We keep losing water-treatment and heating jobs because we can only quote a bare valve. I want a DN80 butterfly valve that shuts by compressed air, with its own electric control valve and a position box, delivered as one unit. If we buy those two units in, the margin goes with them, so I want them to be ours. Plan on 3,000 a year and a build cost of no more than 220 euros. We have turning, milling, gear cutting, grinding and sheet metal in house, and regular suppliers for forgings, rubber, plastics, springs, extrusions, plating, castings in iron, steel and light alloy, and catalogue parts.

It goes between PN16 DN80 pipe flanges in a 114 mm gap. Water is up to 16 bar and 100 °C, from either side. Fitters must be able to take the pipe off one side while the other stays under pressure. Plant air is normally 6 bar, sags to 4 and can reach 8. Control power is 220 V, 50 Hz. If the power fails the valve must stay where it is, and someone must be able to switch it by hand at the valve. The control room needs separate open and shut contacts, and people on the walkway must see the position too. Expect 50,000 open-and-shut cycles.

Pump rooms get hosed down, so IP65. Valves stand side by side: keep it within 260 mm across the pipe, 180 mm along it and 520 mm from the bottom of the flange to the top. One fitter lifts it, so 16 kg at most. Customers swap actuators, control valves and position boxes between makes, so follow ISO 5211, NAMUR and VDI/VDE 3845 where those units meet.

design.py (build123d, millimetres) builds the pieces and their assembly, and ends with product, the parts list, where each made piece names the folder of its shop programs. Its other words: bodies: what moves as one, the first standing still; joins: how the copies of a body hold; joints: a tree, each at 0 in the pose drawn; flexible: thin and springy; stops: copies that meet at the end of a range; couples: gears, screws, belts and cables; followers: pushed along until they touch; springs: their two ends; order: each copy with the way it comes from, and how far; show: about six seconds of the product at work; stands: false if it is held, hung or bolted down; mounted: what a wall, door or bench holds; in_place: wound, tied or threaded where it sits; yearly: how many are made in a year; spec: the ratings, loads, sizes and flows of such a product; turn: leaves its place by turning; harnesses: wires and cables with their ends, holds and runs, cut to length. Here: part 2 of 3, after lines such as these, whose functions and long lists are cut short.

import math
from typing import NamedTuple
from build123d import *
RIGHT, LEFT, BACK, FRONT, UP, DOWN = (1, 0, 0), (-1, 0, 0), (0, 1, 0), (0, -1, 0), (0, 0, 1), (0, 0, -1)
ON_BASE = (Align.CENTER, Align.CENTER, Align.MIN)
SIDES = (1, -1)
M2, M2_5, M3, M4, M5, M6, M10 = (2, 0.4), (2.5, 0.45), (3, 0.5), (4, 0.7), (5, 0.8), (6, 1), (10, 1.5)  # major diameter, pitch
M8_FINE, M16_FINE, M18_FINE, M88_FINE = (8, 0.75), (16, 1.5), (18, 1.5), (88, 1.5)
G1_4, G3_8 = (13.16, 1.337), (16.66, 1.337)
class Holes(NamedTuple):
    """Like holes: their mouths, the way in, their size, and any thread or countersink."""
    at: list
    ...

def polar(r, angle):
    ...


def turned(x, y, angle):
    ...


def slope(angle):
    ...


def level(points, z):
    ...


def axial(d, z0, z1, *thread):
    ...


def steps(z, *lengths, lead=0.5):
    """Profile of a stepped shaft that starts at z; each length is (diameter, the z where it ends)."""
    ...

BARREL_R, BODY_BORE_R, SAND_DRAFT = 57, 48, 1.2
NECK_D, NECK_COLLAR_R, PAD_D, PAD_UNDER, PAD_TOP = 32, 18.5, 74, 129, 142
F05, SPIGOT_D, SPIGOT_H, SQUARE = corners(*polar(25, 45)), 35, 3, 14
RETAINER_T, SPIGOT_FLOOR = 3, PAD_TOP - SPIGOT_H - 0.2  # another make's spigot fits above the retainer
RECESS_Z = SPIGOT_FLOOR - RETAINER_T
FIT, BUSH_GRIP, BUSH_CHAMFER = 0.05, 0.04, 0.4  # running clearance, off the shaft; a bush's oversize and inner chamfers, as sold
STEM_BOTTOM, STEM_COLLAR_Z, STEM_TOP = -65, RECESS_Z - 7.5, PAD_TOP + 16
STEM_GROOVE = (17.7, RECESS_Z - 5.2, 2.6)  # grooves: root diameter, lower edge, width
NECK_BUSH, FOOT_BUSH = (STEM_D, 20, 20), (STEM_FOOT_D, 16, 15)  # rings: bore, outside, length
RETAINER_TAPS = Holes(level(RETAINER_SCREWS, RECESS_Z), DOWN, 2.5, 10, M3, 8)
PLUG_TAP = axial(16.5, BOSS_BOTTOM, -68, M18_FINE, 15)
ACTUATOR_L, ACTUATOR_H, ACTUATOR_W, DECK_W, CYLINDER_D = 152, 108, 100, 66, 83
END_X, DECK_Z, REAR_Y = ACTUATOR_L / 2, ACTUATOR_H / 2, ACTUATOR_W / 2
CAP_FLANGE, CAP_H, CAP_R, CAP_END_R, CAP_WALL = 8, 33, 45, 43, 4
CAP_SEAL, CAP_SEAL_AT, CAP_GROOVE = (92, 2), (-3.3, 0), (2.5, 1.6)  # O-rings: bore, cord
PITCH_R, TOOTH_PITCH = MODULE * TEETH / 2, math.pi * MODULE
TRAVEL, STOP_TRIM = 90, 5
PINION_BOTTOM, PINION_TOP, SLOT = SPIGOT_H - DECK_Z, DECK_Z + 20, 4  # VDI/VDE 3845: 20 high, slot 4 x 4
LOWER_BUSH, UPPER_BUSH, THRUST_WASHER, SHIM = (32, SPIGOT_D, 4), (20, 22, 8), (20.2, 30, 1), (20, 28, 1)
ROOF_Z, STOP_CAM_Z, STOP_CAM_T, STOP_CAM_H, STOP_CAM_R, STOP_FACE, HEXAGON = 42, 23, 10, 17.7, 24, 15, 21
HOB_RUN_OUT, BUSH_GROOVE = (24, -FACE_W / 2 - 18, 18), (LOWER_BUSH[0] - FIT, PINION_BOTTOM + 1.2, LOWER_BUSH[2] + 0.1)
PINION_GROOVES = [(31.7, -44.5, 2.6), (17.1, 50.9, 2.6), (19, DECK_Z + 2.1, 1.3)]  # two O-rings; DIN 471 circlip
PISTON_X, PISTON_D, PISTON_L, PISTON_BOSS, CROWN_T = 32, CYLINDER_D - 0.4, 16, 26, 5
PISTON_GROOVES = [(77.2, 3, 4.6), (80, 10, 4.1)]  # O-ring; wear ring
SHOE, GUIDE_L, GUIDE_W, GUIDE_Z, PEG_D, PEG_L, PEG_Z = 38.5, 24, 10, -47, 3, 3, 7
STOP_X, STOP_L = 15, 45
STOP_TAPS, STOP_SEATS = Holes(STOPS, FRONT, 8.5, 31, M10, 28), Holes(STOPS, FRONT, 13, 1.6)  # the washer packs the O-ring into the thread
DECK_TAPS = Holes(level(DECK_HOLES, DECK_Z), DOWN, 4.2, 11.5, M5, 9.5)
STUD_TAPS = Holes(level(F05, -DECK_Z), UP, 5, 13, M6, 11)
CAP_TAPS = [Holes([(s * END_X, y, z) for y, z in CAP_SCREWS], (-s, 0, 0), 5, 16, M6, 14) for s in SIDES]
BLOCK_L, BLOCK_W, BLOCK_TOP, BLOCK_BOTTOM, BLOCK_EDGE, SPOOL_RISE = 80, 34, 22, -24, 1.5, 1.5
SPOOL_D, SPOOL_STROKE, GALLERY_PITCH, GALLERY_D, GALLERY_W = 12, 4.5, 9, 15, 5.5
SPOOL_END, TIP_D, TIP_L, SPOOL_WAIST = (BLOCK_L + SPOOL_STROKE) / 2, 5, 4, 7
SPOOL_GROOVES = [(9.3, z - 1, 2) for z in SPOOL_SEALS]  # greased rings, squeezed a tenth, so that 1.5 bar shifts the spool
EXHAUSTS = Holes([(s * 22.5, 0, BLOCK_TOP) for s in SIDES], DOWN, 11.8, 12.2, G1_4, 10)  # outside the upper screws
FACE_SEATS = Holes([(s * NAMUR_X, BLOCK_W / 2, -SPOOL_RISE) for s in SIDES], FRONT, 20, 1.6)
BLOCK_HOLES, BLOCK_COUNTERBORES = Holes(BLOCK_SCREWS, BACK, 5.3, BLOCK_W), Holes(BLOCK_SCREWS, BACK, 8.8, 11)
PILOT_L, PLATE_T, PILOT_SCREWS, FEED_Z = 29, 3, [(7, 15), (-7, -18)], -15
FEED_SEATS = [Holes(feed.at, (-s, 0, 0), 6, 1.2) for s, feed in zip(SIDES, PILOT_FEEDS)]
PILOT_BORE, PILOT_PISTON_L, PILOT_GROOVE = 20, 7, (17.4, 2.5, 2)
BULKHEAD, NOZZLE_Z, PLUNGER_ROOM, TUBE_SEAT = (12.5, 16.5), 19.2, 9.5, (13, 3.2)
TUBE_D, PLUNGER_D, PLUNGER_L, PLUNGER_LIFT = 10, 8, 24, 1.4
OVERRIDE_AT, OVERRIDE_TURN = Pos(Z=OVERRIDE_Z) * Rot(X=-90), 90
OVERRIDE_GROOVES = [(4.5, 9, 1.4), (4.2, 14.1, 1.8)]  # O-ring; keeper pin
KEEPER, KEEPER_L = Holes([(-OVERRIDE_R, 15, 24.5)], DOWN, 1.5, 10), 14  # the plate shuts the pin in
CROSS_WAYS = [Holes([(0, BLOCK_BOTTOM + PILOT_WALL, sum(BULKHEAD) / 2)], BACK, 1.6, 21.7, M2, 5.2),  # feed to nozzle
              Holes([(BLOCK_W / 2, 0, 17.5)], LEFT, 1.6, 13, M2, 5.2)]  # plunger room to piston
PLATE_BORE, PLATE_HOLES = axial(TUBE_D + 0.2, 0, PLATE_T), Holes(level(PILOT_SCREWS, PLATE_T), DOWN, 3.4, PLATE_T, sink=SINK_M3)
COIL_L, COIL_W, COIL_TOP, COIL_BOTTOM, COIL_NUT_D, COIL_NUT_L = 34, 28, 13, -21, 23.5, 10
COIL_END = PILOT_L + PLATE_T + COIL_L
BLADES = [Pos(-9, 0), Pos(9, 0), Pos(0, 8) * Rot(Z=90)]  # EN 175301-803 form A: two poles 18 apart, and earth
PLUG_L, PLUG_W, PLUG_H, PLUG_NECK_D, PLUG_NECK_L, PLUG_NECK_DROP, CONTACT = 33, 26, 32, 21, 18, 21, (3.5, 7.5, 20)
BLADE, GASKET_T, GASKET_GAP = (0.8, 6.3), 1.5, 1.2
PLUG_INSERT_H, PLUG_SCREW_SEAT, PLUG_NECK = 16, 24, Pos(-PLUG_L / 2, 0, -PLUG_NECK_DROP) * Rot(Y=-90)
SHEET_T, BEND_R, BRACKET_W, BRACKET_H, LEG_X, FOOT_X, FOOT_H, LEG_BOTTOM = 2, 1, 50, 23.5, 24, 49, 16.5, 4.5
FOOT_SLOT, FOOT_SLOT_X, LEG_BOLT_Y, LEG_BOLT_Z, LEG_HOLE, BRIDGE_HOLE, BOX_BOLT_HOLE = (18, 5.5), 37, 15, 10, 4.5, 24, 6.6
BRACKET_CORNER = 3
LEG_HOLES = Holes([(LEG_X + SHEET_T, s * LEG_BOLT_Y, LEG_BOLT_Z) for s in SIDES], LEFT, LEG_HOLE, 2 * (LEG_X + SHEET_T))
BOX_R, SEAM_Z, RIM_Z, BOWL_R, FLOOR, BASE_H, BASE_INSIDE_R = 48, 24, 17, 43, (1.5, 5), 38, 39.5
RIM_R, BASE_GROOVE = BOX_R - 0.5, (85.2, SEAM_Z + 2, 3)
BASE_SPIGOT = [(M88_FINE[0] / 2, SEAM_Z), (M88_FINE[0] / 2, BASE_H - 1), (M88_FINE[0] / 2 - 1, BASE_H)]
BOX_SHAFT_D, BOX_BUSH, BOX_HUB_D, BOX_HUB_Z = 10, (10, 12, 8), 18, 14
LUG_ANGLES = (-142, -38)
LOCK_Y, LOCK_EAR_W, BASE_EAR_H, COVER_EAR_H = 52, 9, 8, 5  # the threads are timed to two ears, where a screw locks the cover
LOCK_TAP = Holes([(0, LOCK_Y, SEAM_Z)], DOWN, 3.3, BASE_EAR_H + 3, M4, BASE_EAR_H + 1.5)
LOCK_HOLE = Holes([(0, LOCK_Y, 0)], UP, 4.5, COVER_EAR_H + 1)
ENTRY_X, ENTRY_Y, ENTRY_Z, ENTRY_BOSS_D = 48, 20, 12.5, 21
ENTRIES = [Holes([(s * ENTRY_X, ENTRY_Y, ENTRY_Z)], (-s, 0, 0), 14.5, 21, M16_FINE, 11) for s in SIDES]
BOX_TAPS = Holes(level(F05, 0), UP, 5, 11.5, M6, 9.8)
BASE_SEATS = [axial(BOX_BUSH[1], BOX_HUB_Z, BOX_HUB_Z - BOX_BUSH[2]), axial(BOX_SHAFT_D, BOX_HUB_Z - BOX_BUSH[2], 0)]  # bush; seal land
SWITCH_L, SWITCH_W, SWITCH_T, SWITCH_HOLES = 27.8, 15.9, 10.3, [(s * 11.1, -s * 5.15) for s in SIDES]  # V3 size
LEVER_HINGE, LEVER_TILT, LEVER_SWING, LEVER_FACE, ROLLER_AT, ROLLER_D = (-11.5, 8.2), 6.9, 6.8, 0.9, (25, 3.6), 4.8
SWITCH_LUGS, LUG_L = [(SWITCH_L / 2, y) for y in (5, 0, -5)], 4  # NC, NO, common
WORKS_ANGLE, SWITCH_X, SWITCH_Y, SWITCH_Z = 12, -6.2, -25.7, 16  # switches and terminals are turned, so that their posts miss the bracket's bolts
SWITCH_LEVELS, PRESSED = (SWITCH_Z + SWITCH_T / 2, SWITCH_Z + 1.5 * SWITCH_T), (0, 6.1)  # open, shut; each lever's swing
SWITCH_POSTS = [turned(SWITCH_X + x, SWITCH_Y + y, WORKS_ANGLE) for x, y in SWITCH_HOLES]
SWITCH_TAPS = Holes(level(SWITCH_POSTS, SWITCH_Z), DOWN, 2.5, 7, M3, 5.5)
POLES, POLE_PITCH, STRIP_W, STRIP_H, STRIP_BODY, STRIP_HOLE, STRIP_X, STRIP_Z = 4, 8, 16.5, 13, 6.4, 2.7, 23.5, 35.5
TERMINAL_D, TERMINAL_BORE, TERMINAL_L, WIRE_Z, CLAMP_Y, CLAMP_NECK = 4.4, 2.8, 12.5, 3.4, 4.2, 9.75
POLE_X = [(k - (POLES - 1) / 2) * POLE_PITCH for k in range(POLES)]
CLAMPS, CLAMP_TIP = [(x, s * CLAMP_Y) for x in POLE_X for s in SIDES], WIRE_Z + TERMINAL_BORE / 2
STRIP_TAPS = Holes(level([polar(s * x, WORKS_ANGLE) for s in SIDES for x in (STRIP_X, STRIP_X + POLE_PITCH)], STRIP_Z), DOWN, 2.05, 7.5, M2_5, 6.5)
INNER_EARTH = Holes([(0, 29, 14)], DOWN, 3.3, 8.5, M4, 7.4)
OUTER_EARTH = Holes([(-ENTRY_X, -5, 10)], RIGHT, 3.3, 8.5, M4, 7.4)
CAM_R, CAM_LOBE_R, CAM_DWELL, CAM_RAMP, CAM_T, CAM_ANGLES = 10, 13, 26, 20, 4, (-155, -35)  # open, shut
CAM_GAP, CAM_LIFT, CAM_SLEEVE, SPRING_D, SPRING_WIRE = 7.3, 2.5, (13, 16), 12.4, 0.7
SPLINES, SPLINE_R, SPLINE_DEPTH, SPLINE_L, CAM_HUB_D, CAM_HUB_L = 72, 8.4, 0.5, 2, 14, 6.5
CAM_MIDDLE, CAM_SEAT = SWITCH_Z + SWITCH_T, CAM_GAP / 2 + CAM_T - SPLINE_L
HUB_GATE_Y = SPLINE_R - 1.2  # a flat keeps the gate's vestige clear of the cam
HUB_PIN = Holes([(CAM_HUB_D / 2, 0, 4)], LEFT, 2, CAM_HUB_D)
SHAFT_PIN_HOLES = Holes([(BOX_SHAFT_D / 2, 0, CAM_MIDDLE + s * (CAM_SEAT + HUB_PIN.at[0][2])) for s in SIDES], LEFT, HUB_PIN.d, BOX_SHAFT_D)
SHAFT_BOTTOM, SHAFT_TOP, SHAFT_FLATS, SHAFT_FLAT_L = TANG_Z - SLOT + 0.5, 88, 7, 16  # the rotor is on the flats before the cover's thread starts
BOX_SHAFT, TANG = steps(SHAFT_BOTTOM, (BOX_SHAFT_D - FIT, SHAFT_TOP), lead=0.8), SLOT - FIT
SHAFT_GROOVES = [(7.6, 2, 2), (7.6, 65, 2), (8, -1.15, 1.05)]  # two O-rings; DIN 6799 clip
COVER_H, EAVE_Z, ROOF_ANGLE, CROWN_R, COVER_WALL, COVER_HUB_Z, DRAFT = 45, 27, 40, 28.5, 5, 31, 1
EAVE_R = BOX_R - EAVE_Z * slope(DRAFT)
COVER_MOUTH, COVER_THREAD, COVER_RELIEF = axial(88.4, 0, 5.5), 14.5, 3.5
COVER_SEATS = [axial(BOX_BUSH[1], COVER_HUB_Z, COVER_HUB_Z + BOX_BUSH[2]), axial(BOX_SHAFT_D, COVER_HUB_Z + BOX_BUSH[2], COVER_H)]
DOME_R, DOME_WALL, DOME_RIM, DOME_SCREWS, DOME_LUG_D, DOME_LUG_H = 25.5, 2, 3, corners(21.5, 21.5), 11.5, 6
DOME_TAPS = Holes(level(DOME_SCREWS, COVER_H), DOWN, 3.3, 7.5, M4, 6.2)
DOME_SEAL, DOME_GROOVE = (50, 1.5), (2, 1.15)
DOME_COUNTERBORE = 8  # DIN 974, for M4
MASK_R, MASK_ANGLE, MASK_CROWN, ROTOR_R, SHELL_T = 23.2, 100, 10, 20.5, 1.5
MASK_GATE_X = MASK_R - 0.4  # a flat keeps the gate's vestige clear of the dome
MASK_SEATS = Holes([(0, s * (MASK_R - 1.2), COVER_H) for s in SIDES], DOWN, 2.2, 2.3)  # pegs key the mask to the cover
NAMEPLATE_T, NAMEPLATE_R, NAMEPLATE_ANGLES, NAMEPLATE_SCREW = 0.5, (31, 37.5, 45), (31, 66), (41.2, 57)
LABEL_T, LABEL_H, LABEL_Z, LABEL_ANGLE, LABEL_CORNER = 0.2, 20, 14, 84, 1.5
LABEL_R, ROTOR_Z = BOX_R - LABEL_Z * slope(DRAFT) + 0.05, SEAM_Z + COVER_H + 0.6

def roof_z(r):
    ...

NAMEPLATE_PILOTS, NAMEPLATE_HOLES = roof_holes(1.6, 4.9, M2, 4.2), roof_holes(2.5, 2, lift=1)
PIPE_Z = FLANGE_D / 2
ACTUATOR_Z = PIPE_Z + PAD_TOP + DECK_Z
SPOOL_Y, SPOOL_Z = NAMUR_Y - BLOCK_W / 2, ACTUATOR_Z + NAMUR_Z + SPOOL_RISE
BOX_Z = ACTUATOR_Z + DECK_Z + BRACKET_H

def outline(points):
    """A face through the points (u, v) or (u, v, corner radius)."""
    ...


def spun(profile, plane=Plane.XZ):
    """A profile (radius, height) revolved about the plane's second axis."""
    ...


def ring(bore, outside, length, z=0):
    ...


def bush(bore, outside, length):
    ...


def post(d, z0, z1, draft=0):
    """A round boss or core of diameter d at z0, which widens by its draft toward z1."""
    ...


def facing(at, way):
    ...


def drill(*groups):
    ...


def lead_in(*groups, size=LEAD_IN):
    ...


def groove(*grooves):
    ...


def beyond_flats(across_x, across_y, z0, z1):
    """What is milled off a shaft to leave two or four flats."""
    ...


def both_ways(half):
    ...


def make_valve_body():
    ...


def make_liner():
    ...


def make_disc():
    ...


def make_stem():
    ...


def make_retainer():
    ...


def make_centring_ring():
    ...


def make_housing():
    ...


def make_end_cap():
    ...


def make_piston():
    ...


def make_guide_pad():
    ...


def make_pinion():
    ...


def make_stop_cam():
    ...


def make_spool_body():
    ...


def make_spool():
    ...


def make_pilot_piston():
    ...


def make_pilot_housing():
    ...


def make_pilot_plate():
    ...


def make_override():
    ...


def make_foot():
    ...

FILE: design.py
def make_bridge():
    half = [(LEG_X, BRACKET_H - SHEET_T, BEND_R), (LEG_X, LEG_BOTTOM), (LEG_X + SHEET_T, LEG_BOTTOM), (LEG_X + SHEET_T, BRACKET_H, BEND_R + SHEET_T)]
    with BuildPart() as bridge:
        with BuildSketch(Plane.XZ):
            add(outline([*half, *[(-p[0], *p[1:]) for p in half[::-1]]]))
        extrude(amount=BRACKET_W / 2, both=True)
        fillet(bridge.edges().filter_by(Axis.X).group_by(Axis.Z)[0], BRACKET_CORNER)
        drill(LEG_HOLES, axial(BRIDGE_HOLE, BRACKET_H, 0), Holes(level(F05, BRACKET_H), DOWN, BOX_BOLT_HOLE, SHEET_T))
    return bridge.part


def lock_ear(z, way, height):
    with BuildPart() as ear:
        with BuildSketch(Plane((0, LOCK_Y - 4, z), x_dir=BACK, z_dir=way)):
            SlotCenterToCenter(8, LOCK_EAR_W)
        extrude(amount=height, taper=2.5)
    return ear.part


def base_casting(stock=0):
    with BuildPart() as base:
        add(spun([(0, FLOOR[0]), (BOWL_R - 0.6, FLOOR[0], 3), (BOWL_R, RIM_Z - 2, 1), (RIM_R - 0.2, RIM_Z, 1), (RIM_R, SEAM_Z), *BASE_SPIGOT, (0, BASE_H)]))
        if stock:
            add([post(2 * RIM_R, SEAM_Z, SEAM_Z + stock), post(M88_FINE[0] + stock, BASE_H, SEAM_Z, 1.5)])
        with BuildSketch(Plane((0, 0, RIM_Z + 1), x_dir=RIGHT, z_dir=DOWN)):  # spanner lugs
            with Locations(*[Rot(Z=-a) * Pos(BOWL_R - 1, 0) for a in LUG_ANGLES]):
                RectangleRounded(9, 12, 1.5)
        extrude(amount=RIM_Z - 2, taper=2)
        add(lock_ear(SEAM_Z + stock, DOWN, BASE_EAR_H + stock))
        for (x, y, z), d, length in [(e.at[0], ENTRY_BOSS_D, 25) for e in ENTRIES] + [(OUTER_EARTH.at[0], 8, 12)]:
            with BuildSketch(Plane.YZ.offset(x + math.copysign(stock, x))):  # bosses for the cable entries and the outer earth
                add(outline([(y - d / 2 - 0.6, SEAM_Z + stock), (y - d / 2, z - d / 2 + 0.5, d / 2 - 1), (y + d / 2, z - d / 2 + 0.5, d / 2 - 1), (y + d / 2 + 0.6, SEAM_Z + stock)]))
            extrude(amount=-math.copysign(length, x))
        add(spun([(0, FLOOR[1]), (BASE_INSIDE_R, FLOOR[1], 1.5), (BASE_INSIDE_R + 1, BASE_H), (0, BASE_H)]), mode=Mode.SUBTRACT)
        bosses = [([(0, 0)], BOX_HUB_D, BOX_HUB_Z), (F05, 11, 15), (SWITCH_POSTS, 6, SWITCH_Z),
                  ([INNER_EARTH.at[0][:2]], 8, INNER_EARTH.at[0][2]), ([(-BASE_INSIDE_R, OUTER_EARTH.at[0][1])], 6, 15)]
        for places, d, top in bosses:
            with Locations(*places):
                add(post(d, top, FLOOR[1] - 1, 1.7))
        with BuildSketch(Plane.XY.offset(FLOOR[1])):  # ribs under the terminal strips
            with PolarLocations(STRIP_X + 1, 2, WORKS_ANGLE):
                SlotCenterToCenter(2 * (POLE_PITCH - 1), 7)
        extrude(amount=STRIP_Z - FLOOR[1], taper=1.8)
        for places, d, _ in bosses[:2]:  # hub and feet stand proud underneath
            with Locations(*places):
                add(post(d + 1, -stock, FLOOR[0]))
    return base.part


def make_box_base():
    with BuildPart() as base:
        add(base_casting())
        groove(BASE_GROOVE)
        drill(*BASE_SEATS, *ENTRIES, BOX_TAPS, SWITCH_TAPS, STRIP_TAPS, INNER_EARTH, OUTER_EARTH, LOCK_TAP)
        lead_in(BASE_SEATS[1])
    return base.part


def cover_casting(stock=0):
    inside, hub, ceiling = BOX_R - COVER_WALL, BOX_HUB_D / 2, COVER_H - COVER_WALL
    with BuildPart() as cover:
        add(spun([(0, -stock), (BOX_R, -stock), (EAVE_R, EAVE_Z, 5), (CROWN_R, roof_z(CROWN_R)), (CROWN_R - 0.2, COVER_H), (0, COVER_H)]))
        add(lock_ear(-stock, UP, COVER_EAR_H + stock))
        with Locations(*DOME_SCREWS):
            add(post(DOME_LUG_D, COVER_H, 35, 2))
        add(spun([(0, -stock), (0, COVER_HUB_Z), (hub, COVER_HUB_Z), (hub + 0.5, ceiling, 1.5), (CROWN_R - 4, ceiling, 3),
                  (inside - 0.8, EAVE_Z - 2, 3), (inside, -stock)]), mode=Mode.SUBTRACT)
        with Locations(*DOME_SCREWS):
            add(post(6, 33, 39, 3))
        with Locations(*[tuple(Vector(p.at[0]) + Vector(p.along) * 5)[:2] for p in NAMEPLATE_PILOTS]):
            add(post(5, 26.5, 31.5, 4))  # pads behind the nameplate's screws
    return cover.part


def make_box_cover():
    with BuildPart() as cover:
        add(cover_casting())
        drill(COVER_MOUTH, axial(M88_FINE[0], 0, COVER_THREAD),
              axial(COVER_MOUTH.d, COVER_THREAD, COVER_THREAD + COVER_RELIEF), *COVER_SEATS, DOME_TAPS, MASK_SEATS, LOCK_HOLE, *NAMEPLATE_PILOTS)
        lead_in(COVER_MOUTH, COVER_SEATS[1])
    return cover.part


def make_box_shaft():
    with BuildPart() as shaft:
        add(spun(BOX_SHAFT))
        groove(*SHAFT_GROOVES)
        add(beyond_flats(TANG, BOX_SHAFT_D, SHAFT_BOTTOM, SHAFT_BOTTOM + SLOT), mode=Mode.SUBTRACT)  # VDI/VDE 3845 tang
        add(beyond_flats(SHAFT_FLATS, BOX_SHAFT_D, SHAFT_TOP - SHAFT_FLAT_L, SHAFT_TOP), mode=Mode.SUBTRACT)
        drill(SHAFT_PIN_HOLES)
    return shaft.part


def splines(r):
    return outline([polar(r - SPLINE_DEPTH * (k % 2), 180 * k / SPLINES) for k in range(2 * SPLINES)])


def hub_moulding():
    with BuildPart() as hub:
        extrude(splines(SPLINE_R), SPLINE_L, dir=UP)
        split(bisect_by=Plane.ZX.offset(HUB_GATE_Y), keep=Keep.BOTTOM)
        add(post(CAM_HUB_D - 0.2, CAM_HUB_L, SPLINE_L, 1))
        add(post(BOX_SHAFT_D + FIT, CAM_HUB_L, 0, 0.5), mode=Mode.SUBTRACT)
    return hub.part


def make_cam_hub():
    with BuildPart() as hub:
        add(hub_moulding())
        drill(HUB_PIN)
    return hub.part


def make_switch_cam():
    """Pushed off its hub's splines against the spring, it turns to a new setting."""
    sleeve = (CAM_LIFT - CAM_GAP) / 2
    with BuildPart() as cam:
        with BuildSketch():
            with BuildLine():
                dwell = CenterArc((0, 0), CAM_LOBE_R, -CAM_DWELL / 2, CAM_DWELL)
                Polyline(dwell @ 1, *[polar(CAM_R - 0.1, s * (CAM_DWELL / 2 + CAM_RAMP)) for s in SIDES], dwell @ 0)
            make_face()
            Circle(CAM_R)
        extrude(amount=CAM_T, taper=1)
        add(post(CAM_SLEEVE[1], sleeve, 0, 1) - post(CAM_SLEEVE[0], 0, sleeve, 1))
        add(post(BOX_SHAFT_D + 0.1, CAM_T, 0, 1), mode=Mode.SUBTRACT)
        extrude(Pos(Z=CAM_T) * splines(SPLINE_R + 0.1), SPLINE_L, dir=DOWN, mode=Mode.SUBTRACT)
    return cam.part


def make_cam_spring():
    return ring(SPRING_D - 2 * SPRING_WIRE, SPRING_D, CAM_GAP)


def half_ball(r):
    return Solid.make_sphere(r, angle1=0)


def make_dome():
    with BuildPart() as dome:
        add(half_ball(DOME_R))
        add(post(2 * CROWN_R - 1, DOME_RIM, 0, 2))
        with Locations(*DOME_SCREWS):
            add(post(DOME_LUG_D - 0.4, DOME_LUG_H, 0, 2))
            add(post(DOME_COUNTERBORE, DOME_RIM, DOME_LUG_H, 2), mode=Mode.SUBTRACT)
            add(post(4.4, 0, DOME_RIM), mode=Mode.SUBTRACT)
        add(half_ball(DOME_R - DOME_WALL), mode=Mode.SUBTRACT)
        add(ring(sum(DOME_SEAL) - DOME_GROOVE[0], sum(DOME_SEAL) + DOME_GROOVE[0], DOME_GROOVE[1]), mode=Mode.SUBTRACT)
    return dome.part


def make_mask():
    with BuildPart() as mask:
        add(half_ball(MASK_R))
        add(half_ball(MASK_R - SHELL_T), mode=Mode.SUBTRACT)
        with BuildSketch(Plane.XY.offset(MASK_R)):  # two windows
            with PolarLocations(0, 2):
                add(outline(both_ways([(*polar(MASK_CROWN, 90 - MASK_ANGLE / 2), 2), polar(2 * MASK_R, 90 - MASK_ANGLE / 2)])))
        extrude(amount=2 - MASK_R, taper=2, mode=Mode.SUBTRACT)
        split(bisect_by=Plane.YZ.offset(MASK_GATE_X), keep=Keep.BOTTOM)
        for x, y, _ in MASK_SEATS.at:
            add(Pos(x, y) * post(MASK_SEATS.d - 0.25, 0.3 - MASK_SEATS.depth, MASK_R, 0.6) & Solid.make_sphere(MASK_R - 0.1))
    return mask.part


def make_rotor():
    """It rests on the shaft's end, and lifts off with the cover, captive under the mask."""
    seat = SHAFT_TOP - ROTOR_Z
    mouth = seat - SHAFT_FLAT_L + 1
    with BuildPart() as rotor:
        add(half_ball(ROTOR_R))
        add(half_ball(ROTOR_R - SHELL_T) - post(BOX_SHAFT_D + 3.5, mouth, ROTOR_R, 0.7), mode=Mode.SUBTRACT)
        with BuildSketch(Plane.XY.offset(seat)):  # keyed by the shaft's flats
            Circle(BOX_SHAFT_D / 2 + 0.1)
            Rectangle(SHAFT_FLATS + 0.2, 2 * BOX_SHAFT_D, mode=Mode.INTERSECT)
        extrude(amount=-SHAFT_FLAT_L, taper=-0.6, mode=Mode.SUBTRACT)
        add(post(SHAFT_FLATS, mouth + 2.5, mouth, 45), mode=Mode.SUBTRACT)
    return rotor.part


def nameplate_plan():
    (inner, notch, outer), (narrow, wide) = NAMEPLATE_R, NAMEPLATE_ANGLES
    with BuildSketch() as plan:
        with BuildLine():
            for r, angle in ((inner, narrow - 4), (outer, wide)):
                CenterArc((0, 0), r, -90 - angle, 2 * angle)
            for s in SIDES:
                arc = CenterArc((0, 0), notch, -90 + s * (narrow + 4), s * (wide - narrow - 4))
                Line(polar(inner, -90 + s * (narrow - 4)), arc @ 0)
                Line(arc @ 1, polar(outer, -90 + s * wide))
        make_face()
        fillet(plan.vertices(), 1.5)
    return plan.face()


def roof_skin(low, high):
    return spun([(r, roof_z(r) + lift) for r, lift in ((20, low), (55, low), (55, high), (20, high))])


def make_nameplate():
    with BuildPart() as plate:
        extrude(nameplate_plan(), COVER_H, dir=UP)
        add(roof_skin(0, NAMEPLATE_T / math.cos(math.radians(ROOF_ANGLE))), mode=Mode.INTERSECT)
        drill(*NAMEPLATE_HOLES)
    return plate.part


def make_label():
    with BuildPart() as label:
        with BuildSketch(Plane.XZ.rotated((0, 0, -90 - LABEL_ANGLE / 2))):
            with Locations((LABEL_R, 0)):
                Rectangle(LABEL_T, LABEL_H, align=(Align.MIN, Align.CENTER))
        revolve(revolution_arc=LABEL_ANGLE)
        fillet(label.edges().sort_by(SortBy.LENGTH)[:4], LABEL_CORNER)
    return label.part


# Bought parts

def hexagon(flats, z0, z1):
    with BuildPart() as prism:
        with BuildSketch(Plane.XY.offset(z0)):
            RegularPolygon(flats / 2, 6, major_radius=False)
        extrude(amount=z1 - z0)
    return prism.part


def make_screw(d, length, head_d=0, head_h=0):
    with BuildPart() as screw:
        add(post(d, 0, -length))
        if head_h:
            add(spun([(0, 0), (head_d / 2, 0), (head_d / 2, head_h, d / 6), (0, head_h)]))
        elif head_d:
            add(post(d, (d - head_d) / 2, 0, 45))
        add(hexagon(0.7 * d if head_d else d / 2, head_h - d / 2, head_h), mode=Mode.SUBTRACT)
    return screw.part


def make_pan_screw(d, length, head_d, head_h):
    with BuildPart() as screw:
        add(spun([(0, -length), (d / 2, -length), (d / 2, 0), (head_d / 2, 0), (head_d / 2, head_h, head_h / 2), (0, head_h)]))
        with BuildSketch(Plane.XY.offset(head_h)):  # cross recess
            for angle in (0, 90):
                Rectangle(d, d / 4, rotation=angle)
        extrude(amount=-d / 2, mode=Mode.SUBTRACT)
    return screw.part


def make_bolt(d, length, flats, head_h):
    with BuildPart() as bolt:
        add([post(d, 0, -length), hexagon(flats, 0, head_h)])
    return bolt.part


def make_nut(d, flats, height, collar=0):
    with BuildPart() as nut:
        add([hexagon(flats, 0, height), post(0.9 * flats, 0, height + collar)])
        drill(axial(d, 0, height + collar))
    return nut.part


def make_o_ring(bore, cord):
    return Torus((bore + cord) / 2, cord / 2)


def make_clip(bore, outside, thickness, gap):
    with BuildPart() as clip:
        add(ring(bore, outside, thickness))
        with Locations((0, outside / 2)):
            Box(gap, outside, 3 * thickness, mode=Mode.SUBTRACT)
    return clip.part


def make_plug(d, length, head_d, head_h):
    with BuildPart() as plug:
        add(spun([(0, -length), (d / 2, -length), (d / 2, 0), (head_d / 2, 0), (head_d / 2, head_h, 2), (0, head_h)]))
        add(hexagon(8, -2, head_h), mode=Mode.SUBTRACT)
    return plug.part


def make_silencer():
    with BuildPart() as silencer:
        add([post(G1_4[0], 0, -8), hexagon(17, 0, 5), post(16, 5, 16)])
        drill(axial(9, -8, 13), Holes([(8, 0, 9)], LEFT, 4, 16))  # its rubber flap lies inside
    return silencer.part


def make_gland():
    with BuildPart() as gland:
        add([post(M16_FINE[0], -8, 8), hexagon(20, 0, 4.5), hexagon(20, 6, 15)])
        add(spun([(0, 15), (9.8, 15), (9.8, 22, 5), (0, 22)]))
        drill(axial(8, 22, 14), axial(10, -8, 12))  # shut by its seal until the cable is fitted
    return gland.part


def make_armature_tube():
    flange, top = PILOT_L - 2, COIL_END
    with BuildPart() as tube:
        add(spun(steps(flange, (TUBE_SEAT[0] - 0.1, PILOT_L), (TUBE_D, top - 0.5), (M8_FINE[0], top + 7), lead=0.2)))
        drill(axial(PLUNGER_D + 0.2, flange, NOZZLE_Z + PLUNGER_L + PLUNGER_LIFT), axial(1.4, flange, top + 7))
    return tube.part


def make_plunger():
    with BuildPart() as plunger:
        add(post(PLUNGER_D, NOZZLE_Z, NOZZLE_Z + PLUNGER_L))
        with GridLocations(PLUNGER_D, 0, 2, 1):  # flutes to the vent
            Cylinder(1, 100, mode=Mode.SUBTRACT)
    return plunger.part


def make_coil():
    with BuildPart() as coil:
        with Locations((0, 0, COIL_BOTTOM)):
            Box(COIL_L, COIL_W, COIL_TOP - COIL_BOTTOM, align=ON_BASE)
        fillet(coil.edges().filter_by(Axis.X).group_by(Axis.Z)[-1], 3)
        Cylinder(TUBE_D / 2 + 0.05, COIL_L, rotation=(0, 90, 0), mode=Mode.SUBTRACT)
        with Locations(*[Pos(Z=COIL_BOTTOM - 4) * place for place in BLADES]):
            Box(*BLADE, 8)
        drill(axial(M3[0], COIL_BOTTOM, COIL_BOTTOM + 8))
    return coil.part


def make_coil_nut():
    with BuildPart() as nut:
        add(spun([(0, 0), (COIL_NUT_D / 2, 0), (COIL_NUT_D / 2, COIL_NUT_L, 2.5), (0, COIL_NUT_L)]))
        with PolarLocations(COIL_NUT_D / 2 + 1, 10):
            Cylinder(2, 3 * COIL_NUT_L, mode=Mode.SUBTRACT)
        drill(axial(2, 0, COIL_NUT_L, M8_FINE, 8.5))
    return nut.part


def make_plug_gasket():
    with BuildPart() as gasket:
        with BuildSketch():
            RectangleRounded(PLUG_L, PLUG_W, 2)
            Circle(1.6, mode=Mode.SUBTRACT)
            with Locations(*BLADES):
                Rectangle(*BLADE, mode=Mode.SUBTRACT)
        extrude(amount=GASKET_T)
    return gasket.part


def make_plug_shell():
    with BuildPart() as shell:
        with Locations((0, 0, -PLUG_H / 2)):
            Box(PLUG_L, PLUG_W, PLUG_H)
        fillet(shell.edges().filter_by_position(Axis.Z, -PLUG_H, -1), 2)
        with Locations(PLUG_NECK):
            add(post(PLUG_NECK_D, -1, PLUG_NECK_L))
            add(post(M16_FINE[0], -3, PLUG_NECK_L), mode=Mode.SUBTRACT)
        Box(PLUG_L - 4, PLUG_W - 4, 2 * (PLUG_H - 2), mode=Mode.SUBTRACT)
        add(post(9, -PLUG_H, -PLUG_INSERT_H))
        drill(axial(3.2, -PLUG_H, 0), axial(6.5, -PLUG_H, -PLUG_SCREW_SEAT))
    return shell.part


def make_plug_insert():
    with BuildPart() as insert:
        with Locations((0, 0, -PLUG_INSERT_H)):
            Box(PLUG_L - 4, PLUG_W - 4, PLUG_INSERT_H, align=ON_BASE)
        with Locations(*BLADES):
            Box(*CONTACT[:2], 2 * PLUG_INSERT_H, mode=Mode.SUBTRACT)
        drill(axial(3.2, -PLUG_H, 0))
    return insert.part


def make_plug_contact():
    with BuildPart() as contact:
        with Locations((0, 0, -CONTACT[2] - 1)):
            Box(*CONTACT, align=ON_BASE)
        Box(0.7, 6.5, 18, mode=Mode.SUBTRACT)  # grips the coil's blade
        drill(Holes([(-CONTACT[0] / 2, 0, 1.5 - CONTACT[2])], RIGHT, 2.5, CONTACT[0]))
    return contact.part


def make_plug_nut():
    with BuildPart() as nut:
        add(post(PLUG_NECK_D - 0.5, PLUG_NECK_L, PLUG_NECK_L + 7))
        with PolarLocations(PLUG_NECK_D / 2 + 0.5, 8):  # finger flutes
            Cylinder(2, 3 * PLUG_NECK_L, mode=Mode.SUBTRACT)
        add(post(M16_FINE[0], 2, PLUG_NECK_L))
        groove(*[(14.5, z, 1) for z in range(4, PLUG_NECK_L - 1, 2)])
        drill(axial(9, 0, PLUG_NECK_L + 7))
    return nut.part


def make_switch():
    with BuildPart() as switch:
        with BuildSketch():
            RectangleRounded(SWITCH_L, SWITCH_W, 1)
            with Locations(*SWITCH_HOLES):
                Circle(1.55, mode=Mode.SUBTRACT)
        extrude(amount=SWITCH_T / 2, both=True)
        with Locations(*[(*LEVER_HINGE, s * (SWITCH_T / 2 - 1.2)) for s in SIDES]):
            Box(3, 2.2, 2.4)
        with Locations(LEVER_HINGE):
            Cylinder(0.8, SWITCH_T - 2, mode=Mode.SUBTRACT)
        with Locations(*SWITCH_LUGS):
            Box(LUG_L, 0.5, 4, align=(Align.MIN, Align.CENTER, Align.CENTER))
    return switch.part


def make_switch_lever():
    with BuildPart() as lever:
        Cylinder(0.7, SWITCH_T - 2.2)
        with Locations((0, LEVER_FACE)):
            Box(ROLLER_AT[0], 0.5, 4.4, align=(Align.MIN, Align.MAX, Align.CENTER))
        with Locations(ROLLER_AT):
            Cylinder(ROLLER_D / 2, 3.2)
            Cylinder(0.8, 5)
            with Locations(*[(0, 0.2, s * 1.95) for s in SIDES]):
                Box(3, 3.4, 0.5, align=(Align.CENTER, Align.MAX, Align.CENTER))
    return lever.part


def make_terminals():
    with BuildPart() as terminals:
        with GridLocations(POLE_PITCH, 0, POLES, 1):
            with Locations(facing((0, 0, WIRE_Z), BACK)):
                Cylinder(TERMINAL_D / 2, TERMINAL_L)
                Cylinder(TERMINAL_BORE / 2, STRIP_W, mode=Mode.SUBTRACT)
        drill(Holes(level(CLAMPS, WIRE_Z), UP, M2_5[0] + 0.06, STRIP_H))
    return terminals.part


def make_terminal_screws():
    top = STRIP_H - 1.5
    with BuildPart() as screws:
        with Locations(*CLAMPS):
            add(spun(steps(CLAMP_TIP, (M2_5[0], CLAMP_NECK), (4, top), lead=0)))
            with Locations((0, 0, top)):
                Box(5, 0.8, 1.8, mode=Mode.SUBTRACT)
    return screws.part


def make_terminal_strip():
    with BuildPart() as strip:
        Box((POLES - 1) * POLE_PITCH, 5.1, 2.5, align=ON_BASE)
        with GridLocations(POLE_PITCH, 0, POLES, 1):
            Box(POLE_PITCH - 1, STRIP_W, STRIP_BODY, align=ON_BASE)
            with Locations(*[(0, s * CLAMP_Y, WIRE_Z) for s in SIDES]):
                Cylinder(3.05, STRIP_H - WIRE_Z, align=ON_BASE)
                add(spun(steps(0, (3.5, TERMINAL_D / 2), (4.5, STRIP_H), lead=0)), mode=Mode.SUBTRACT)
            with Locations(facing((0, 0, WIRE_Z), BACK)):
                Cylinder(TERMINAL_D / 2 + 0.03, STRIP_W, mode=Mode.SUBTRACT)
        with GridLocations(POLE_PITCH, 0, POLES - 1, 1):
            Cylinder(STRIP_HOLE / 2, 2 * STRIP_H, mode=Mode.SUBTRACT)
    return strip.part


def seated(groove):
    return Pos(Z=groove[1] + groove[2] / 2)


def heads(holes, lift=0):
    """Places for screws, washers or seals, so far outside the mouths of these holes."""
    return [facing(at, -Vector(holes.along)) * Pos(Z=lift) for at in holes.at]


if __name__ == "__main__":
    valve, actuator, solenoid, box = Pos(Z=PIPE_Z), Pos(Z=ACTUATOR_Z), Pos(0, SPOOL_Y, SPOOL_Z), Pos(Z=BOX_Z)
    along_x, both_ends = Plane.YZ.location, [Rot(Z=0), Rot(Z=180)]
    deck, cover = actuator * Pos(Z=DECK_Z), box * Pos(Z=SEAM_Z)
    pistons = [actuator * end * along_x * Pos(Z=PISTON_X) for end in both_ends]
    spool = solenoid * Pos(X=SPOOL_STROKE / 2)
    spool_ends = [spool * end * along_x * Pos(Z=SPOOL_END) for end in both_ends]
    pilots = [solenoid * end * along_x * Pos(Z=BLOCK_L / 2) for end in both_ends]
    overrides = [pilot * OVERRIDE_AT for pilot in pilots]
    coils = [solenoid * end * Pos(X=BLOCK_L / 2 + PILOT_L + PLATE_T + COIL_L / 2) for end in both_ends]
    plugs = [coil * Pos(Z=COIL_BOTTOM - GASKET_GAP) for coil in coils]
    switches = [box * Rot(Z=WORKS_ANGLE) * Pos(SWITCH_X, SWITCH_Y, z) for z in SWITCH_LEVELS]
    strips = [box * Rot(Z=WORKS_ANGLE) * Pos(s * STRIP_X, 0, STRIP_Z) for s in SIDES]
    cam_pair, down_and_up = box * Pos(Z=CAM_MIDDLE), [Rot(X=180), Rot(X=0)]
    cam_hubs = [cam_pair * way * Pos(Z=CAM_SEAT) for way in down_and_up]
    leg_bolts = [deck * end * place for end in both_ends for place in heads(LEG_HOLES)]
    earths = [box * place for holes in (INNER_EARTH, OUTER_EARTH) for place in heads(holes)]
    piston, end_cap, pilot_housing, switch_cam, cam_hub = make_piston(), make_end_cap(), make_pilot_housing(), make_switch_cam(), make_cam_hub()
    assembly = Compound(children=[
        valve * make_valve_body(),  # Valve body-1
        valve * make_liner(),  # Liner-1
        valve * make_disc(),  # Disc-1
        valve * make_stem(),  # Stem-1
        *[valve * Pos(Z=z) * bush(*NECK_BUSH) for z in (BODY_BORE_R + 0.5, STEM_COLLAR_Z - 22)],  # Neck bush
        valve * Pos(Z=-BODY_BORE_R - 0.5 - FOOT_BUSH[2]) * bush(*FOOT_BUSH),  # Foot bush-1
        valve * seated(STEM_GROOVE) * make_o_ring(17.5, 2),  # Stem O-ring-1
        valve * Pos(Z=RECESS_Z) * make_retainer(),  # Retainer-1
        *[valve * place * make_screw(3, 10, 6.7) for place in heads(RETAINER_TAPS, RETAINER_T)],  # Retainer screw
        valve * Pos(Z=SPIGOT_FLOOR) * make_centring_ring(),  # Centring ring-1
        valve * heads(PLUG_TAP)[0] * ring(18.2, 22, 1.5),  # Sealing ring-1
        valve * heads(PLUG_TAP, 1.5)[0] * make_plug(18, 12, 23, 4),  # Bottom plug-1
        actuator * make_housing(),  # Housing-1
        actuator * make_pinion(),  # Pinion-1
        actuator * Pos(Z=STOP_CAM_Z) * make_stop_cam(),  # Stop cam-1
        actuator * Pos(Z=BUSH_GROOVE[1] + FIT) * make_clip(*LOWER_BUSH, 2),  # Lower bush-1
        actuator * Pos(Z=ROOF_Z) * bush(*UPPER_BUSH),  # Upper bush-1
        actuator * seated(PINION_GROOVES[0]) * make_o_ring(31.5, 2),  # Lower O-ring-1
        actuator * seated(PINION_GROOVES[1]) * make_o_ring(17, 2),  # Upper O-ring-1
        *[actuator * Pos(Z=z) * ring(*THRUST_WASHER) for z in (ROOF_Z - THRUST_WASHER[2], DECK_Z)],  # Thrust washer
        deck * Pos(Z=THRUST_WASHER[2]) * ring(*SHIM),  # Shim-1
        actuator * Pos(Z=PINION_GROOVES[2][1]) * make_clip(19, 25, 1.2, 3.6),  # Circlip-1
        *[place * piston for place in pistons],  # Piston
        *[place * seated(PISTON_GROOVES[0]) * make_o_ring(77, 3.5) for place in pistons],  # Piston O-ring
        *[place * seated(PISTON_GROOVES[1]) * Pos(Z=-2) * make_clip(80, CYLINDER_D - FIT, 4, 3) for place in pistons],  # Wear ring
        *[place * Pos(-SHOE, 0, GUIDE_Z) * Rot(Y=-90) * make_guide_pad() for place in pistons],  # Guide pad
        *[actuator * Rot(Y=turn) * along_x * Pos(Z=END_X) * end_cap for turn in (0, 180)],  # End cap
        *[actuator * along_x * Pos(*CAP_SEAL_AT, s * (END_X + CAP_GROOVE[1] / 2)) * make_o_ring(*CAP_SEAL) for s in SIDES],  # Cap O-ring

        *[actuator * place * make_screw(6, 20, 10, 6) for taps in CAP_TAPS for place in heads(taps, CAP_FLANGE)],  # Cap screw
        *[actuator * place * make_screw(10, STOP_L) for place in heads(STOP_TAPS, STOP_FACE + STOP_L - REAR_Y)],  # Stop screw
        *[actuator * place * make_o_ring(9, 2) for place in heads(STOP_TAPS, -STOP_SEATS.depth / 2)],  # Stop O-ring
        *[actuator * place * ring(10.5, 20, 2) for place in heads(STOP_TAPS)],  # Stop washer
        *[actuator * place * make_nut(10, 16, 5) for place in heads(STOP_TAPS, 2)],  # Stop nut
        *[actuator * place * post(6, 0, -35) for place in heads(STUD_TAPS, 26)],  # Stud
        *[valve * facing(at, DOWN) * ring(6.1, 9.9, 1.6) for at in level(F05, PAD_UNDER)],  # Spring washer
        *[valve * facing(at, DOWN) * make_nut(6, 10, 5.2) for at in level(F05, PAD_UNDER - 1.6)],  # Stud nut
        solenoid * make_spool_body(),  # Spool body-1
        *[solenoid * place * make_o_ring(16, 2) for place in heads(FACE_SEATS, -FACE_SEATS.depth / 2)],  # Port O-ring
        *[solenoid * place * make_screw(5, 35, 8.5, 5) for place in heads(BLOCK_HOLES, -BLOCK_COUNTERBORES.depth)],  # Body screw
        *[solenoid * place * make_silencer() for place in heads(EXHAUSTS)],  # Silencer
        spool * along_x * make_spool(),  # Spool-1
        *[spool * along_x * seated(seat) * make_o_ring(9, 1.5) for seat in SPOOL_GROOVES],  # Spool O-ring
        *[place * make_pilot_piston() for place in spool_ends],  # Pilot piston
        *[place * seated(PILOT_GROOVE) * make_o_ring(17, 1.5) for place in spool_ends],  # Pilot O-ring
        *[solenoid * heads(seat, -seat.depth / 2)[0] * make_o_ring(3, 1.5) for seat in FEED_SEATS],  # Feed O-ring
        *[place * pilot_housing for place in pilots],  # Pilot housing
        *[place * heads(way, -0.4)[0] * make_screw(2, 4) for place in pilots for way in CROSS_WAYS],  # Way plug
        *[place * make_override() for place in overrides],  # Override
        *[place * seated(OVERRIDE_GROOVES[0]) * make_o_ring(4.5, 1) for place in overrides],  # Override O-ring
        *[place * heads(KEEPER, -KEEPER.depth)[0] * make_clip(0.9, KEEPER.d, KEEPER_L, 0.2) for place in pilots],  # Keeper pin
        *[place * Pos(Z=PILOT_L - TUBE_SEAT[1] + 0.6) * make_o_ring(10, 1.5) for place in pilots],  # Tube O-ring
        *[place * make_armature_tube() for place in pilots],  # Armature tube
        *[place * make_plunger() for place in pilots],  # Plunger
        *[place * Pos(Z=PILOT_L) * make_pilot_plate() for place in pilots],  # Pilot plate
        *[place * head * make_screw(3, 40, 6.7) for place in pilots for head in heads(PLATE_HOLES, PILOT_L)],  # Pilot screw
        *[place * make_coil() for place in coils],  # Coil
        *[place * along_x * Pos(Z=COIL_L / 2) * make_coil_nut() for place in coils],  # Coil nut
        *[place * make_plug_gasket() for place in plugs],  # Plug gasket
        *[place * make_plug_shell() for place in plugs],  # Plug shell
        *[place * make_plug_insert() for place in plugs],  # Plug insert
        *[place * blade * make_plug_contact() for place in plugs for blade in BLADES],  # Plug contact
        *[place * PLUG_NECK * make_plug_nut() for place in plugs],  # Plug nut
        *[place * facing((0, 0, -PLUG_SCREW_SEAT), DOWN) * make_pan_screw(3, 30, 5.6, 2.4) for place in plugs],  # Plug screw
        *[deck * end * make_foot() for end in both_ends],  # Foot
        deck * make_bridge(),  # Bridge-1
        *[place * ring(4.3, 9, 0.8) for place in leg_bolts],  # Leg washer
        *[place * Pos(Z=0.8) * make_bolt(4, 12, 7, 2.8) for place in leg_bolts],  # Leg bolt
        *[place * facing((0, 0, -2 * SHEET_T), DOWN) * make_nut(4, 7, 3.2, 1.8) for place in leg_bolts],  # Leg nut
        *[actuator * place * make_bolt(5, 10, 8, 3.5) for place in heads(DECK_TAPS, SHEET_T)],  # Foot bolt
        *[box * place * make_screw(6, 10, 10.5, 3.3) for place in heads(BOX_TAPS, SHEET_T)],  # Box bolt
        box * make_box_base(),  # Box base-1
        cover * make_box_cover(),  # Box cover-1
        box * heads(LOCK_TAP, COVER_EAR_H)[0] * make_screw(4, 12, 7, 4),  # Lock screw-1
        box * seated(BASE_GROOVE) * make_o_ring(85, 2),  # Cover O-ring-1
        box * make_box_shaft(),  # Box shaft-1
        *[box * Pos(Z=z) * bush(*BOX_BUSH) for z in (BOX_HUB_Z - BOX_BUSH[2], SEAM_Z + COVER_HUB_Z)],  # Box bush
        *[box * seated(seat) * make_o_ring(7.5, 1.5) for seat in SHAFT_GROOVES[:2]],  # Shaft O-ring
        box * Pos(Z=SHAFT_GROOVES[2][1]) * make_clip(8, 16, 1, 6.5),  # Shaft clip-1
        *[cam_pair * Rot(Z=angle) * way * Pos(Z=CAM_GAP / 2) * switch_cam for angle, way in zip(CAM_ANGLES, down_and_up)],  # Switch cam
        cam_pair * Pos(Z=-CAM_GAP / 2) * make_cam_spring(),  # Cam spring-1
        *[place * cam_hub for place in cam_hubs],  # Cam hub
        *[place * heads(HUB_PIN, -HUB_PIN.depth)[0] * make_clip(1.2, HUB_PIN.d, HUB_PIN.depth, 0.2) for place in cam_hubs],  # Hub pin
        *[place * make_switch() for place in switches],  # Switch
        *[place * Pos(LEVER_HINGE) * Rot(Z=LEVER_TILT - pressed) * make_switch_lever() for place, pressed in zip(switches, PRESSED)],  # Switch lever
        *[box * place * make_pan_screw(3, 25, 5.6, 2.4) for place in heads(SWITCH_TAPS, 2 * SWITCH_T)],  # Switch screw
        *[place * make_terminal_strip() for place in strips],  # Terminal strip
        *[place * make_terminals() for place in strips],  # Terminals
        *[place * make_terminal_screws() for place in strips],  # Terminal screws
        *[box * place * make_pan_screw(2.5, 12, 5, 2.1) for place in heads(STRIP_TAPS, STRIP_BODY)],  # Strip screw
        *[place * ring(4.3, 9, 0.8) for place in earths],  # Earth washer
        *[place * ring(4.1, 7.6, 0.9, 0.8) for place in earths],  # Earth lock washer
        *[place * Pos(Z=1.7) * make_pan_screw(4, 8, 8, 3.1) for place in earths],  # Earth screw
        *[box * heads(entry)[0] * ring(16, 20, 1) for entry in ENTRIES],  # Entry seal
        box * heads(ENTRIES[0], 0.85)[0] * make_gland(),  # Cable gland-1
        box * heads(ENTRIES[1], 0.85)[0] * make_plug(16, 8, 22, 4),  # Blanking plug-1
        box * Pos(Z=ROTOR_Z) * make_rotor(),  # Rotor-1
        cover * Pos(Z=COVER_H) * make_mask(),  # Mask-1
        cover * Pos(Z=COVER_H) * make_dome(),  # Dome-1
        cover * Pos(Z=COVER_H + DOME_GROOVE[1] / 2) * make_o_ring(*DOME_SEAL),  # Dome O-ring-1
        *[cover * place * make_screw(4, 8, 7, 4) for place in heads(DOME_TAPS, DOME_RIM)],  # Dome screw
        cover * make_nameplate(),  # Nameplate-1
        *[cover * heads(pilot, NAMEPLATE_T)[0] * make_pan_screw(2, 4, 4, 1.6) for pilot in NAMEPLATE_PILOTS],  # Nameplate screw
        cover * Pos(0, -LABEL_R, LABEL_Z) * Rot(X=-DRAFT) * Pos(Y=LABEL_R) * make_label(),  # Label-1
    ])


def copies(name, count=2, first=1):
    return [f"{name}-{k}" for k in range(first, first + count)]


def made(name, material, finish, **more):
    return {name: {"folder": name.lower().replace(" ", "_"), "material": material, "finish": finish, **more}}


def unit(name, material, finish, grams, *threads):
    return {"bought": name, "material": material, "finish": finish, "grams": grams, "threads": list(threads)}


def thread(size, z0, z1, male=True, at=(0, 0)):
    return {"male": male, "d": size[0], "pitch": size[1], "from": [*at, z0], "to": [*at, z1]}


def put(names, way, travel):
    return {"put": [names] if isinstance(names, str) else names, "from": way, "travel": travel}


def joint(name, kind, at, axis, **more):
    return {"name": name, "type": kind, "on": "frame", "moves": name, "at": at, "axis": axis, **more}


# The box bolts have socket heads, as no spanner fits between the bracket's legs
FASTENERS = {"Retainer screw": "ISO10642 M3x10", "Cap screw": "ISO4762 M6x20", "Stop screw": f"ISO4026 M10x{STOP_L}", "Stop washer": "ISO7089 M10",
             "Stop nut": "ISO4035 M10", "Stud": "ROD M6x35", "Stud nut": "ISO4032 M6", "Body screw": "ISO4762 M5x35", "Way plug": "ISO4026 M2x4",
             "Pilot screw": "ISO10642 M3x40", "Plug screw": "ISO7045 M3x30", "Leg bolt": "ISO4017 M4x12", "Leg washer": "ISO7089 M4",
             "Leg nut": "ISO10511 M4", "Foot bolt": "ISO4017 M5x10", "Box bolt": "ISO7380 M6x10", "Shaft clip": "DIN6799 8",
             "Lock screw": "ISO4762 M4x12", "Switch screw": "ISO7045 M3x25", "Earth washer": "ISO7089 M4",
             "Earth screw": "ISO7045 M4x8", "Dome screw": "ISO4762 M4x8", "Nameplate screw": "ISO7045 M2x4"}
THREAD_LOCKED = [("Retainer screw", 2, "Valve body-1"), ("Body screw", 4, "Housing-1"), ("Foot bolt", 4, "Housing-1"), ("Box bolt", 4, "Box base-1"),
                 ("Switch screw", 2, "Box base-1")]
O_RINGS = {"Lower": "31.5x2", "Upper": "17x2", "Piston": "77x3.5", "Cap": "92x2", "Stop": "9x2", "Port": "16x2", "Spool": "9x1.5",
           "Pilot": "17x1.5", "Feed": "3x1.5", "Override": "4.5x1", "Tube": "10x1.5", "Cover": "85x2", "Shaft": "7.5x1.5", "Dome": "50x1.5"}
ARMATURE = "3/2 pilot armature, tube 10 mm, with spring-closed plunger"
COIL_PLUG = "coil plug, two poles and earth, 250 V, IP65, clear, with M16 cable gland"
SWITCH = "lever microswitch V3, changeover, roller lever 25 mm, 16 A 250 V, three solder lugs at its end"
STRIP = "terminal strip, 4 poles, 2.5 mm2, 450 V, 24 A"
ENDS = ((1, RIGHT), (2, LEFT))
LINE_BAR, AIR_BAR, AIR_BAR_MOST, SEAT_TORQUE = 16, 6, 8, 30
PISTON_AREA, STOP_TURN = math.pi * CYLINDER_D**2 / 4, round(360 * STOP_X * slope(STOP_TRIM) / M10[1])
STALL_TORQUE = round(2 * AIR_BAR_MOST / 10 * PISTON_AREA * PITCH_R / 1000)
LEADS = [  # net, colour, switch and its strip, lug and its pole from the shaft, length, where it is led; the outer poles are spare
    ("open NC", "brown", 1, 0, 32, [(20, -21, 28), (15, -19, 37)]),
    ("open NO", "black", 1, 1, 34, [(20, -26, 27), (20, -23, 37)]),
    ("open common", "red", 1, 2, 39, [(19, -30, 22), (25, -25, 28), (27, -21, 37)]),
    ("shut NC", "blue", 2, 0, 37, [(6, -21, 43), (-7, -20, 42)]),
    ("shut NO", "white", 2, 1, 49, [(6, -26, 44), (-12, -24, 44), (-18, -19, 42)]),
    ("shut common", "yellow", 2, 2, 58, [(6, -31, 44), (-14, -28, 43), (-25, -21, 41)])]


def in_box(x, y, z):
    return [*turned(x, y, WORKS_ANGLE), BOX_Z + z]


def switch_leads():
    ends, runs, wires = {}, [], []
    for n, (net, colour, k, lug, length, way) in enumerate(LEADS, 1):
        out = (RIGHT, UP)[k - 1]
        tip = Vector(SWITCH_X + LUG_L - 1, SWITCH_Y, SWITCH_LEVELS[k - 1]) + SWITCH_LUGS[lug] + out
        ends[f"lug{n}"] = {"on": f"Switch-{k}", "by": "solder", "at": in_box(*tip), "out": [*turned(*out[:2], WORKS_ANGLE), out[2]]}
        ends[f"pole{n}"] = {"on": f"Terminals-{k}", "by": "screw", "out": [*polar(1, WORKS_ANGLE - 90), 0],
                            "at": in_box(SIDES[k - 1] * (STRIP_X + POLE_X[lug]), -TERMINAL_L / 2, STRIP_Z + WIRE_Z)}
        runs.append({"via": [f"lug{n}", length, *[in_box(*p) for p in way], f"pole{n}"], "dressed": True})
        wires.append([net, f"lug{n}.1", f"pole{n}.1", f"1.5 mm2 PTFE {colour}", 16])
    return {"name": "Switch leads", "after": "Strip screw-1", "ends": ends, "runs": runs, "wires": wires}


def air(chamber, open_at):
    return {"of": "air", "bar": AIR_BAR, "in": [0, SPOOL_Y, SPOOL_Z + BLOCK_BOTTOM + 3], "out": chamber, "bore": 2,
            "open": {"spool": open_at}, "shut": {"spool": SPOOL_STROKE - open_at}}


product = {
    "name": "Pneumatic butterfly valve DN80 PN16",
    "yearly": 3000,
    "pieces": {
        **made("Valve body", "ductile iron", "#0b43b0 paint"),
        **made("Liner", "rubber EPDM", "black rubber"),
        **made("Disc", "ductile iron", "#3a362f nickel"),
        **made("Stem", "stainless steel 420", "stainless steel"),
        **made("Retainer", "stainless steel 303", "stainless steel"),
        **made("Centring ring", "stainless steel 303", "stainless steel"),
        **made("Housing", "aluminium 6063-T6", "aluminium"),
        **made("Pinion", "alloy steel 42CrMo4", "nickel"),
        **made("Stop cam", "alloy steel 42CrMo4", "blackened steel"),
        **made("Piston", "aluminium A380", "aluminium"),
        **made("Guide pad", "acetal (POM)", "white plastic"),
        **made("End cap", "aluminium A380", "#ee1c1c paint"),
        **made("Spool body", "aluminium 6061-T6", "#ece8da paint"),
        **made("Spool", "aluminium 6061-T6", "aluminium"),
        **made("Pilot piston", "acetal (POM)", "white plastic"),
        **made("Pilot housing", "PA6-GF30", "black plastic"),
        **made("Override", "acetal (POM)", "#ee2c3c plastic"),
        **made("Pilot plate", "steel DC01", "zinc steel"),
        **made("Foot", "steel DC01", "black paint"),
        **made("Bridge", "steel DC01", "black paint"),
        **made("Box base", "aluminium A380", "black paint", threads=[thread(M88_FINE, sum(BASE_GROOVE[1:]), BASE_H)]),
        **made("Box cover", "aluminium A380", "black paint", threads=[thread(M88_FINE, COVER_MOUTH.depth, COVER_THREAD, male=False)]),
        **made("Box shaft", "stainless steel 303", "stainless steel"),
        **made("Switch cam", "PC", "yellow plastic"),
        **made("Cam hub", "acetal (POM)", "white plastic"),
        **made("Cam spring", "stainless steel 304", "stainless steel"),
        **made("Rotor", "ABS", "#ee2c3c plastic"),  # its two yellow fields for open are printed on
        **made("Mask", "ABS", "black plastic"),
        **made("Dome", "PC", "clear"),
        **made("Nameplate", "stainless steel 304", "stainless steel"),
        **made("Label", "PET", "#d9c84a plastic"),  # self-adhesive gold foil
        **{name: {"bought": size, "material": "stainless steel 304", "finish": "stainless steel"} for name, size in FASTENERS.items()},
        **{f"{name} O-ring": {"bought": f"ORING {size}", "material": "rubber NBR"} for name, size in O_RINGS.items()},
        "Stem O-ring": {"bought": "ORING 17.5x2", "material": "rubber EPDM"},
        "Neck bush": unit("wrapped composite bush 18 x 20 x 20", "mild steel strip with sintered bronze and PTFE lining", "tin-plated steel", 9),
        "Foot bush": unit("wrapped composite bush 14 x 16 x 15", "mild steel strip with sintered bronze and PTFE lining", "tin-plated steel", 5),
        "Box bush": unit("wrapped composite bush 10 x 12 x 8", "mild steel strip with sintered bronze and PTFE lining", "tin-plated steel", 2),
        "Lower bush": {**unit("split rod guide ring 32 x 35 x 4, POM", "acetal (POM)", "white plastic", 1), "flexible": True},
        "Upper bush": unit("plain bearing bush 20 x 22 x 8, fibre-filled plastic, 80 MPa", "PA6-GF30", "dark grey plastic", 0.8),
        "Thrust washer": unit("thrust washer 20 x 30 x 1, POM", "acetal (POM)", "white plastic", 0.5),
        "Shim": unit("shim ring 20 x 28 x 1, stainless, DIN 988", "stainless steel 304", "stainless steel", 2.4),
        "Circlip": unit("stainless circlip for a 20 mm shaft, DIN 471", "stainless spring steel 301", "stainless steel", 1.3),
        "Keeper pin": {**unit("slotted spring pin ISO 8752 1.5 x 14", "spring steel", "oiled spring steel", 0.12), "flexible": True},
        "Hub pin": {**unit("slotted spring pin ISO 8752 2 x 14", "spring steel", "oiled spring steel", 0.2), "flexible": True},
        "Strip screw": {"bought": "ISO7045 M2.5x12", "material": "PA6", "finish": "white plastic"},  # no earthed metal between the poles
        "Entry seal": unit("sealing washer 16 x 20 x 1 for cable entries", "rubber NBR", "black rubber", 0.2),
        "Wear ring": {**unit("split piston guide ring 83 x 80 x 4, POM", "acetal (POM)", "white plastic", 2), "flexible": True},
        "Sealing ring": unit("flat sealing ring DIN 7603 18 x 22 x 1.5, copper, for M18", "copper", "copper", 1.6),
        "Bottom plug": unit("screw plug DIN908 M18x1.5, stainless", "stainless steel 304", "stainless steel", 32, thread(M18_FINE, 0, -12)),
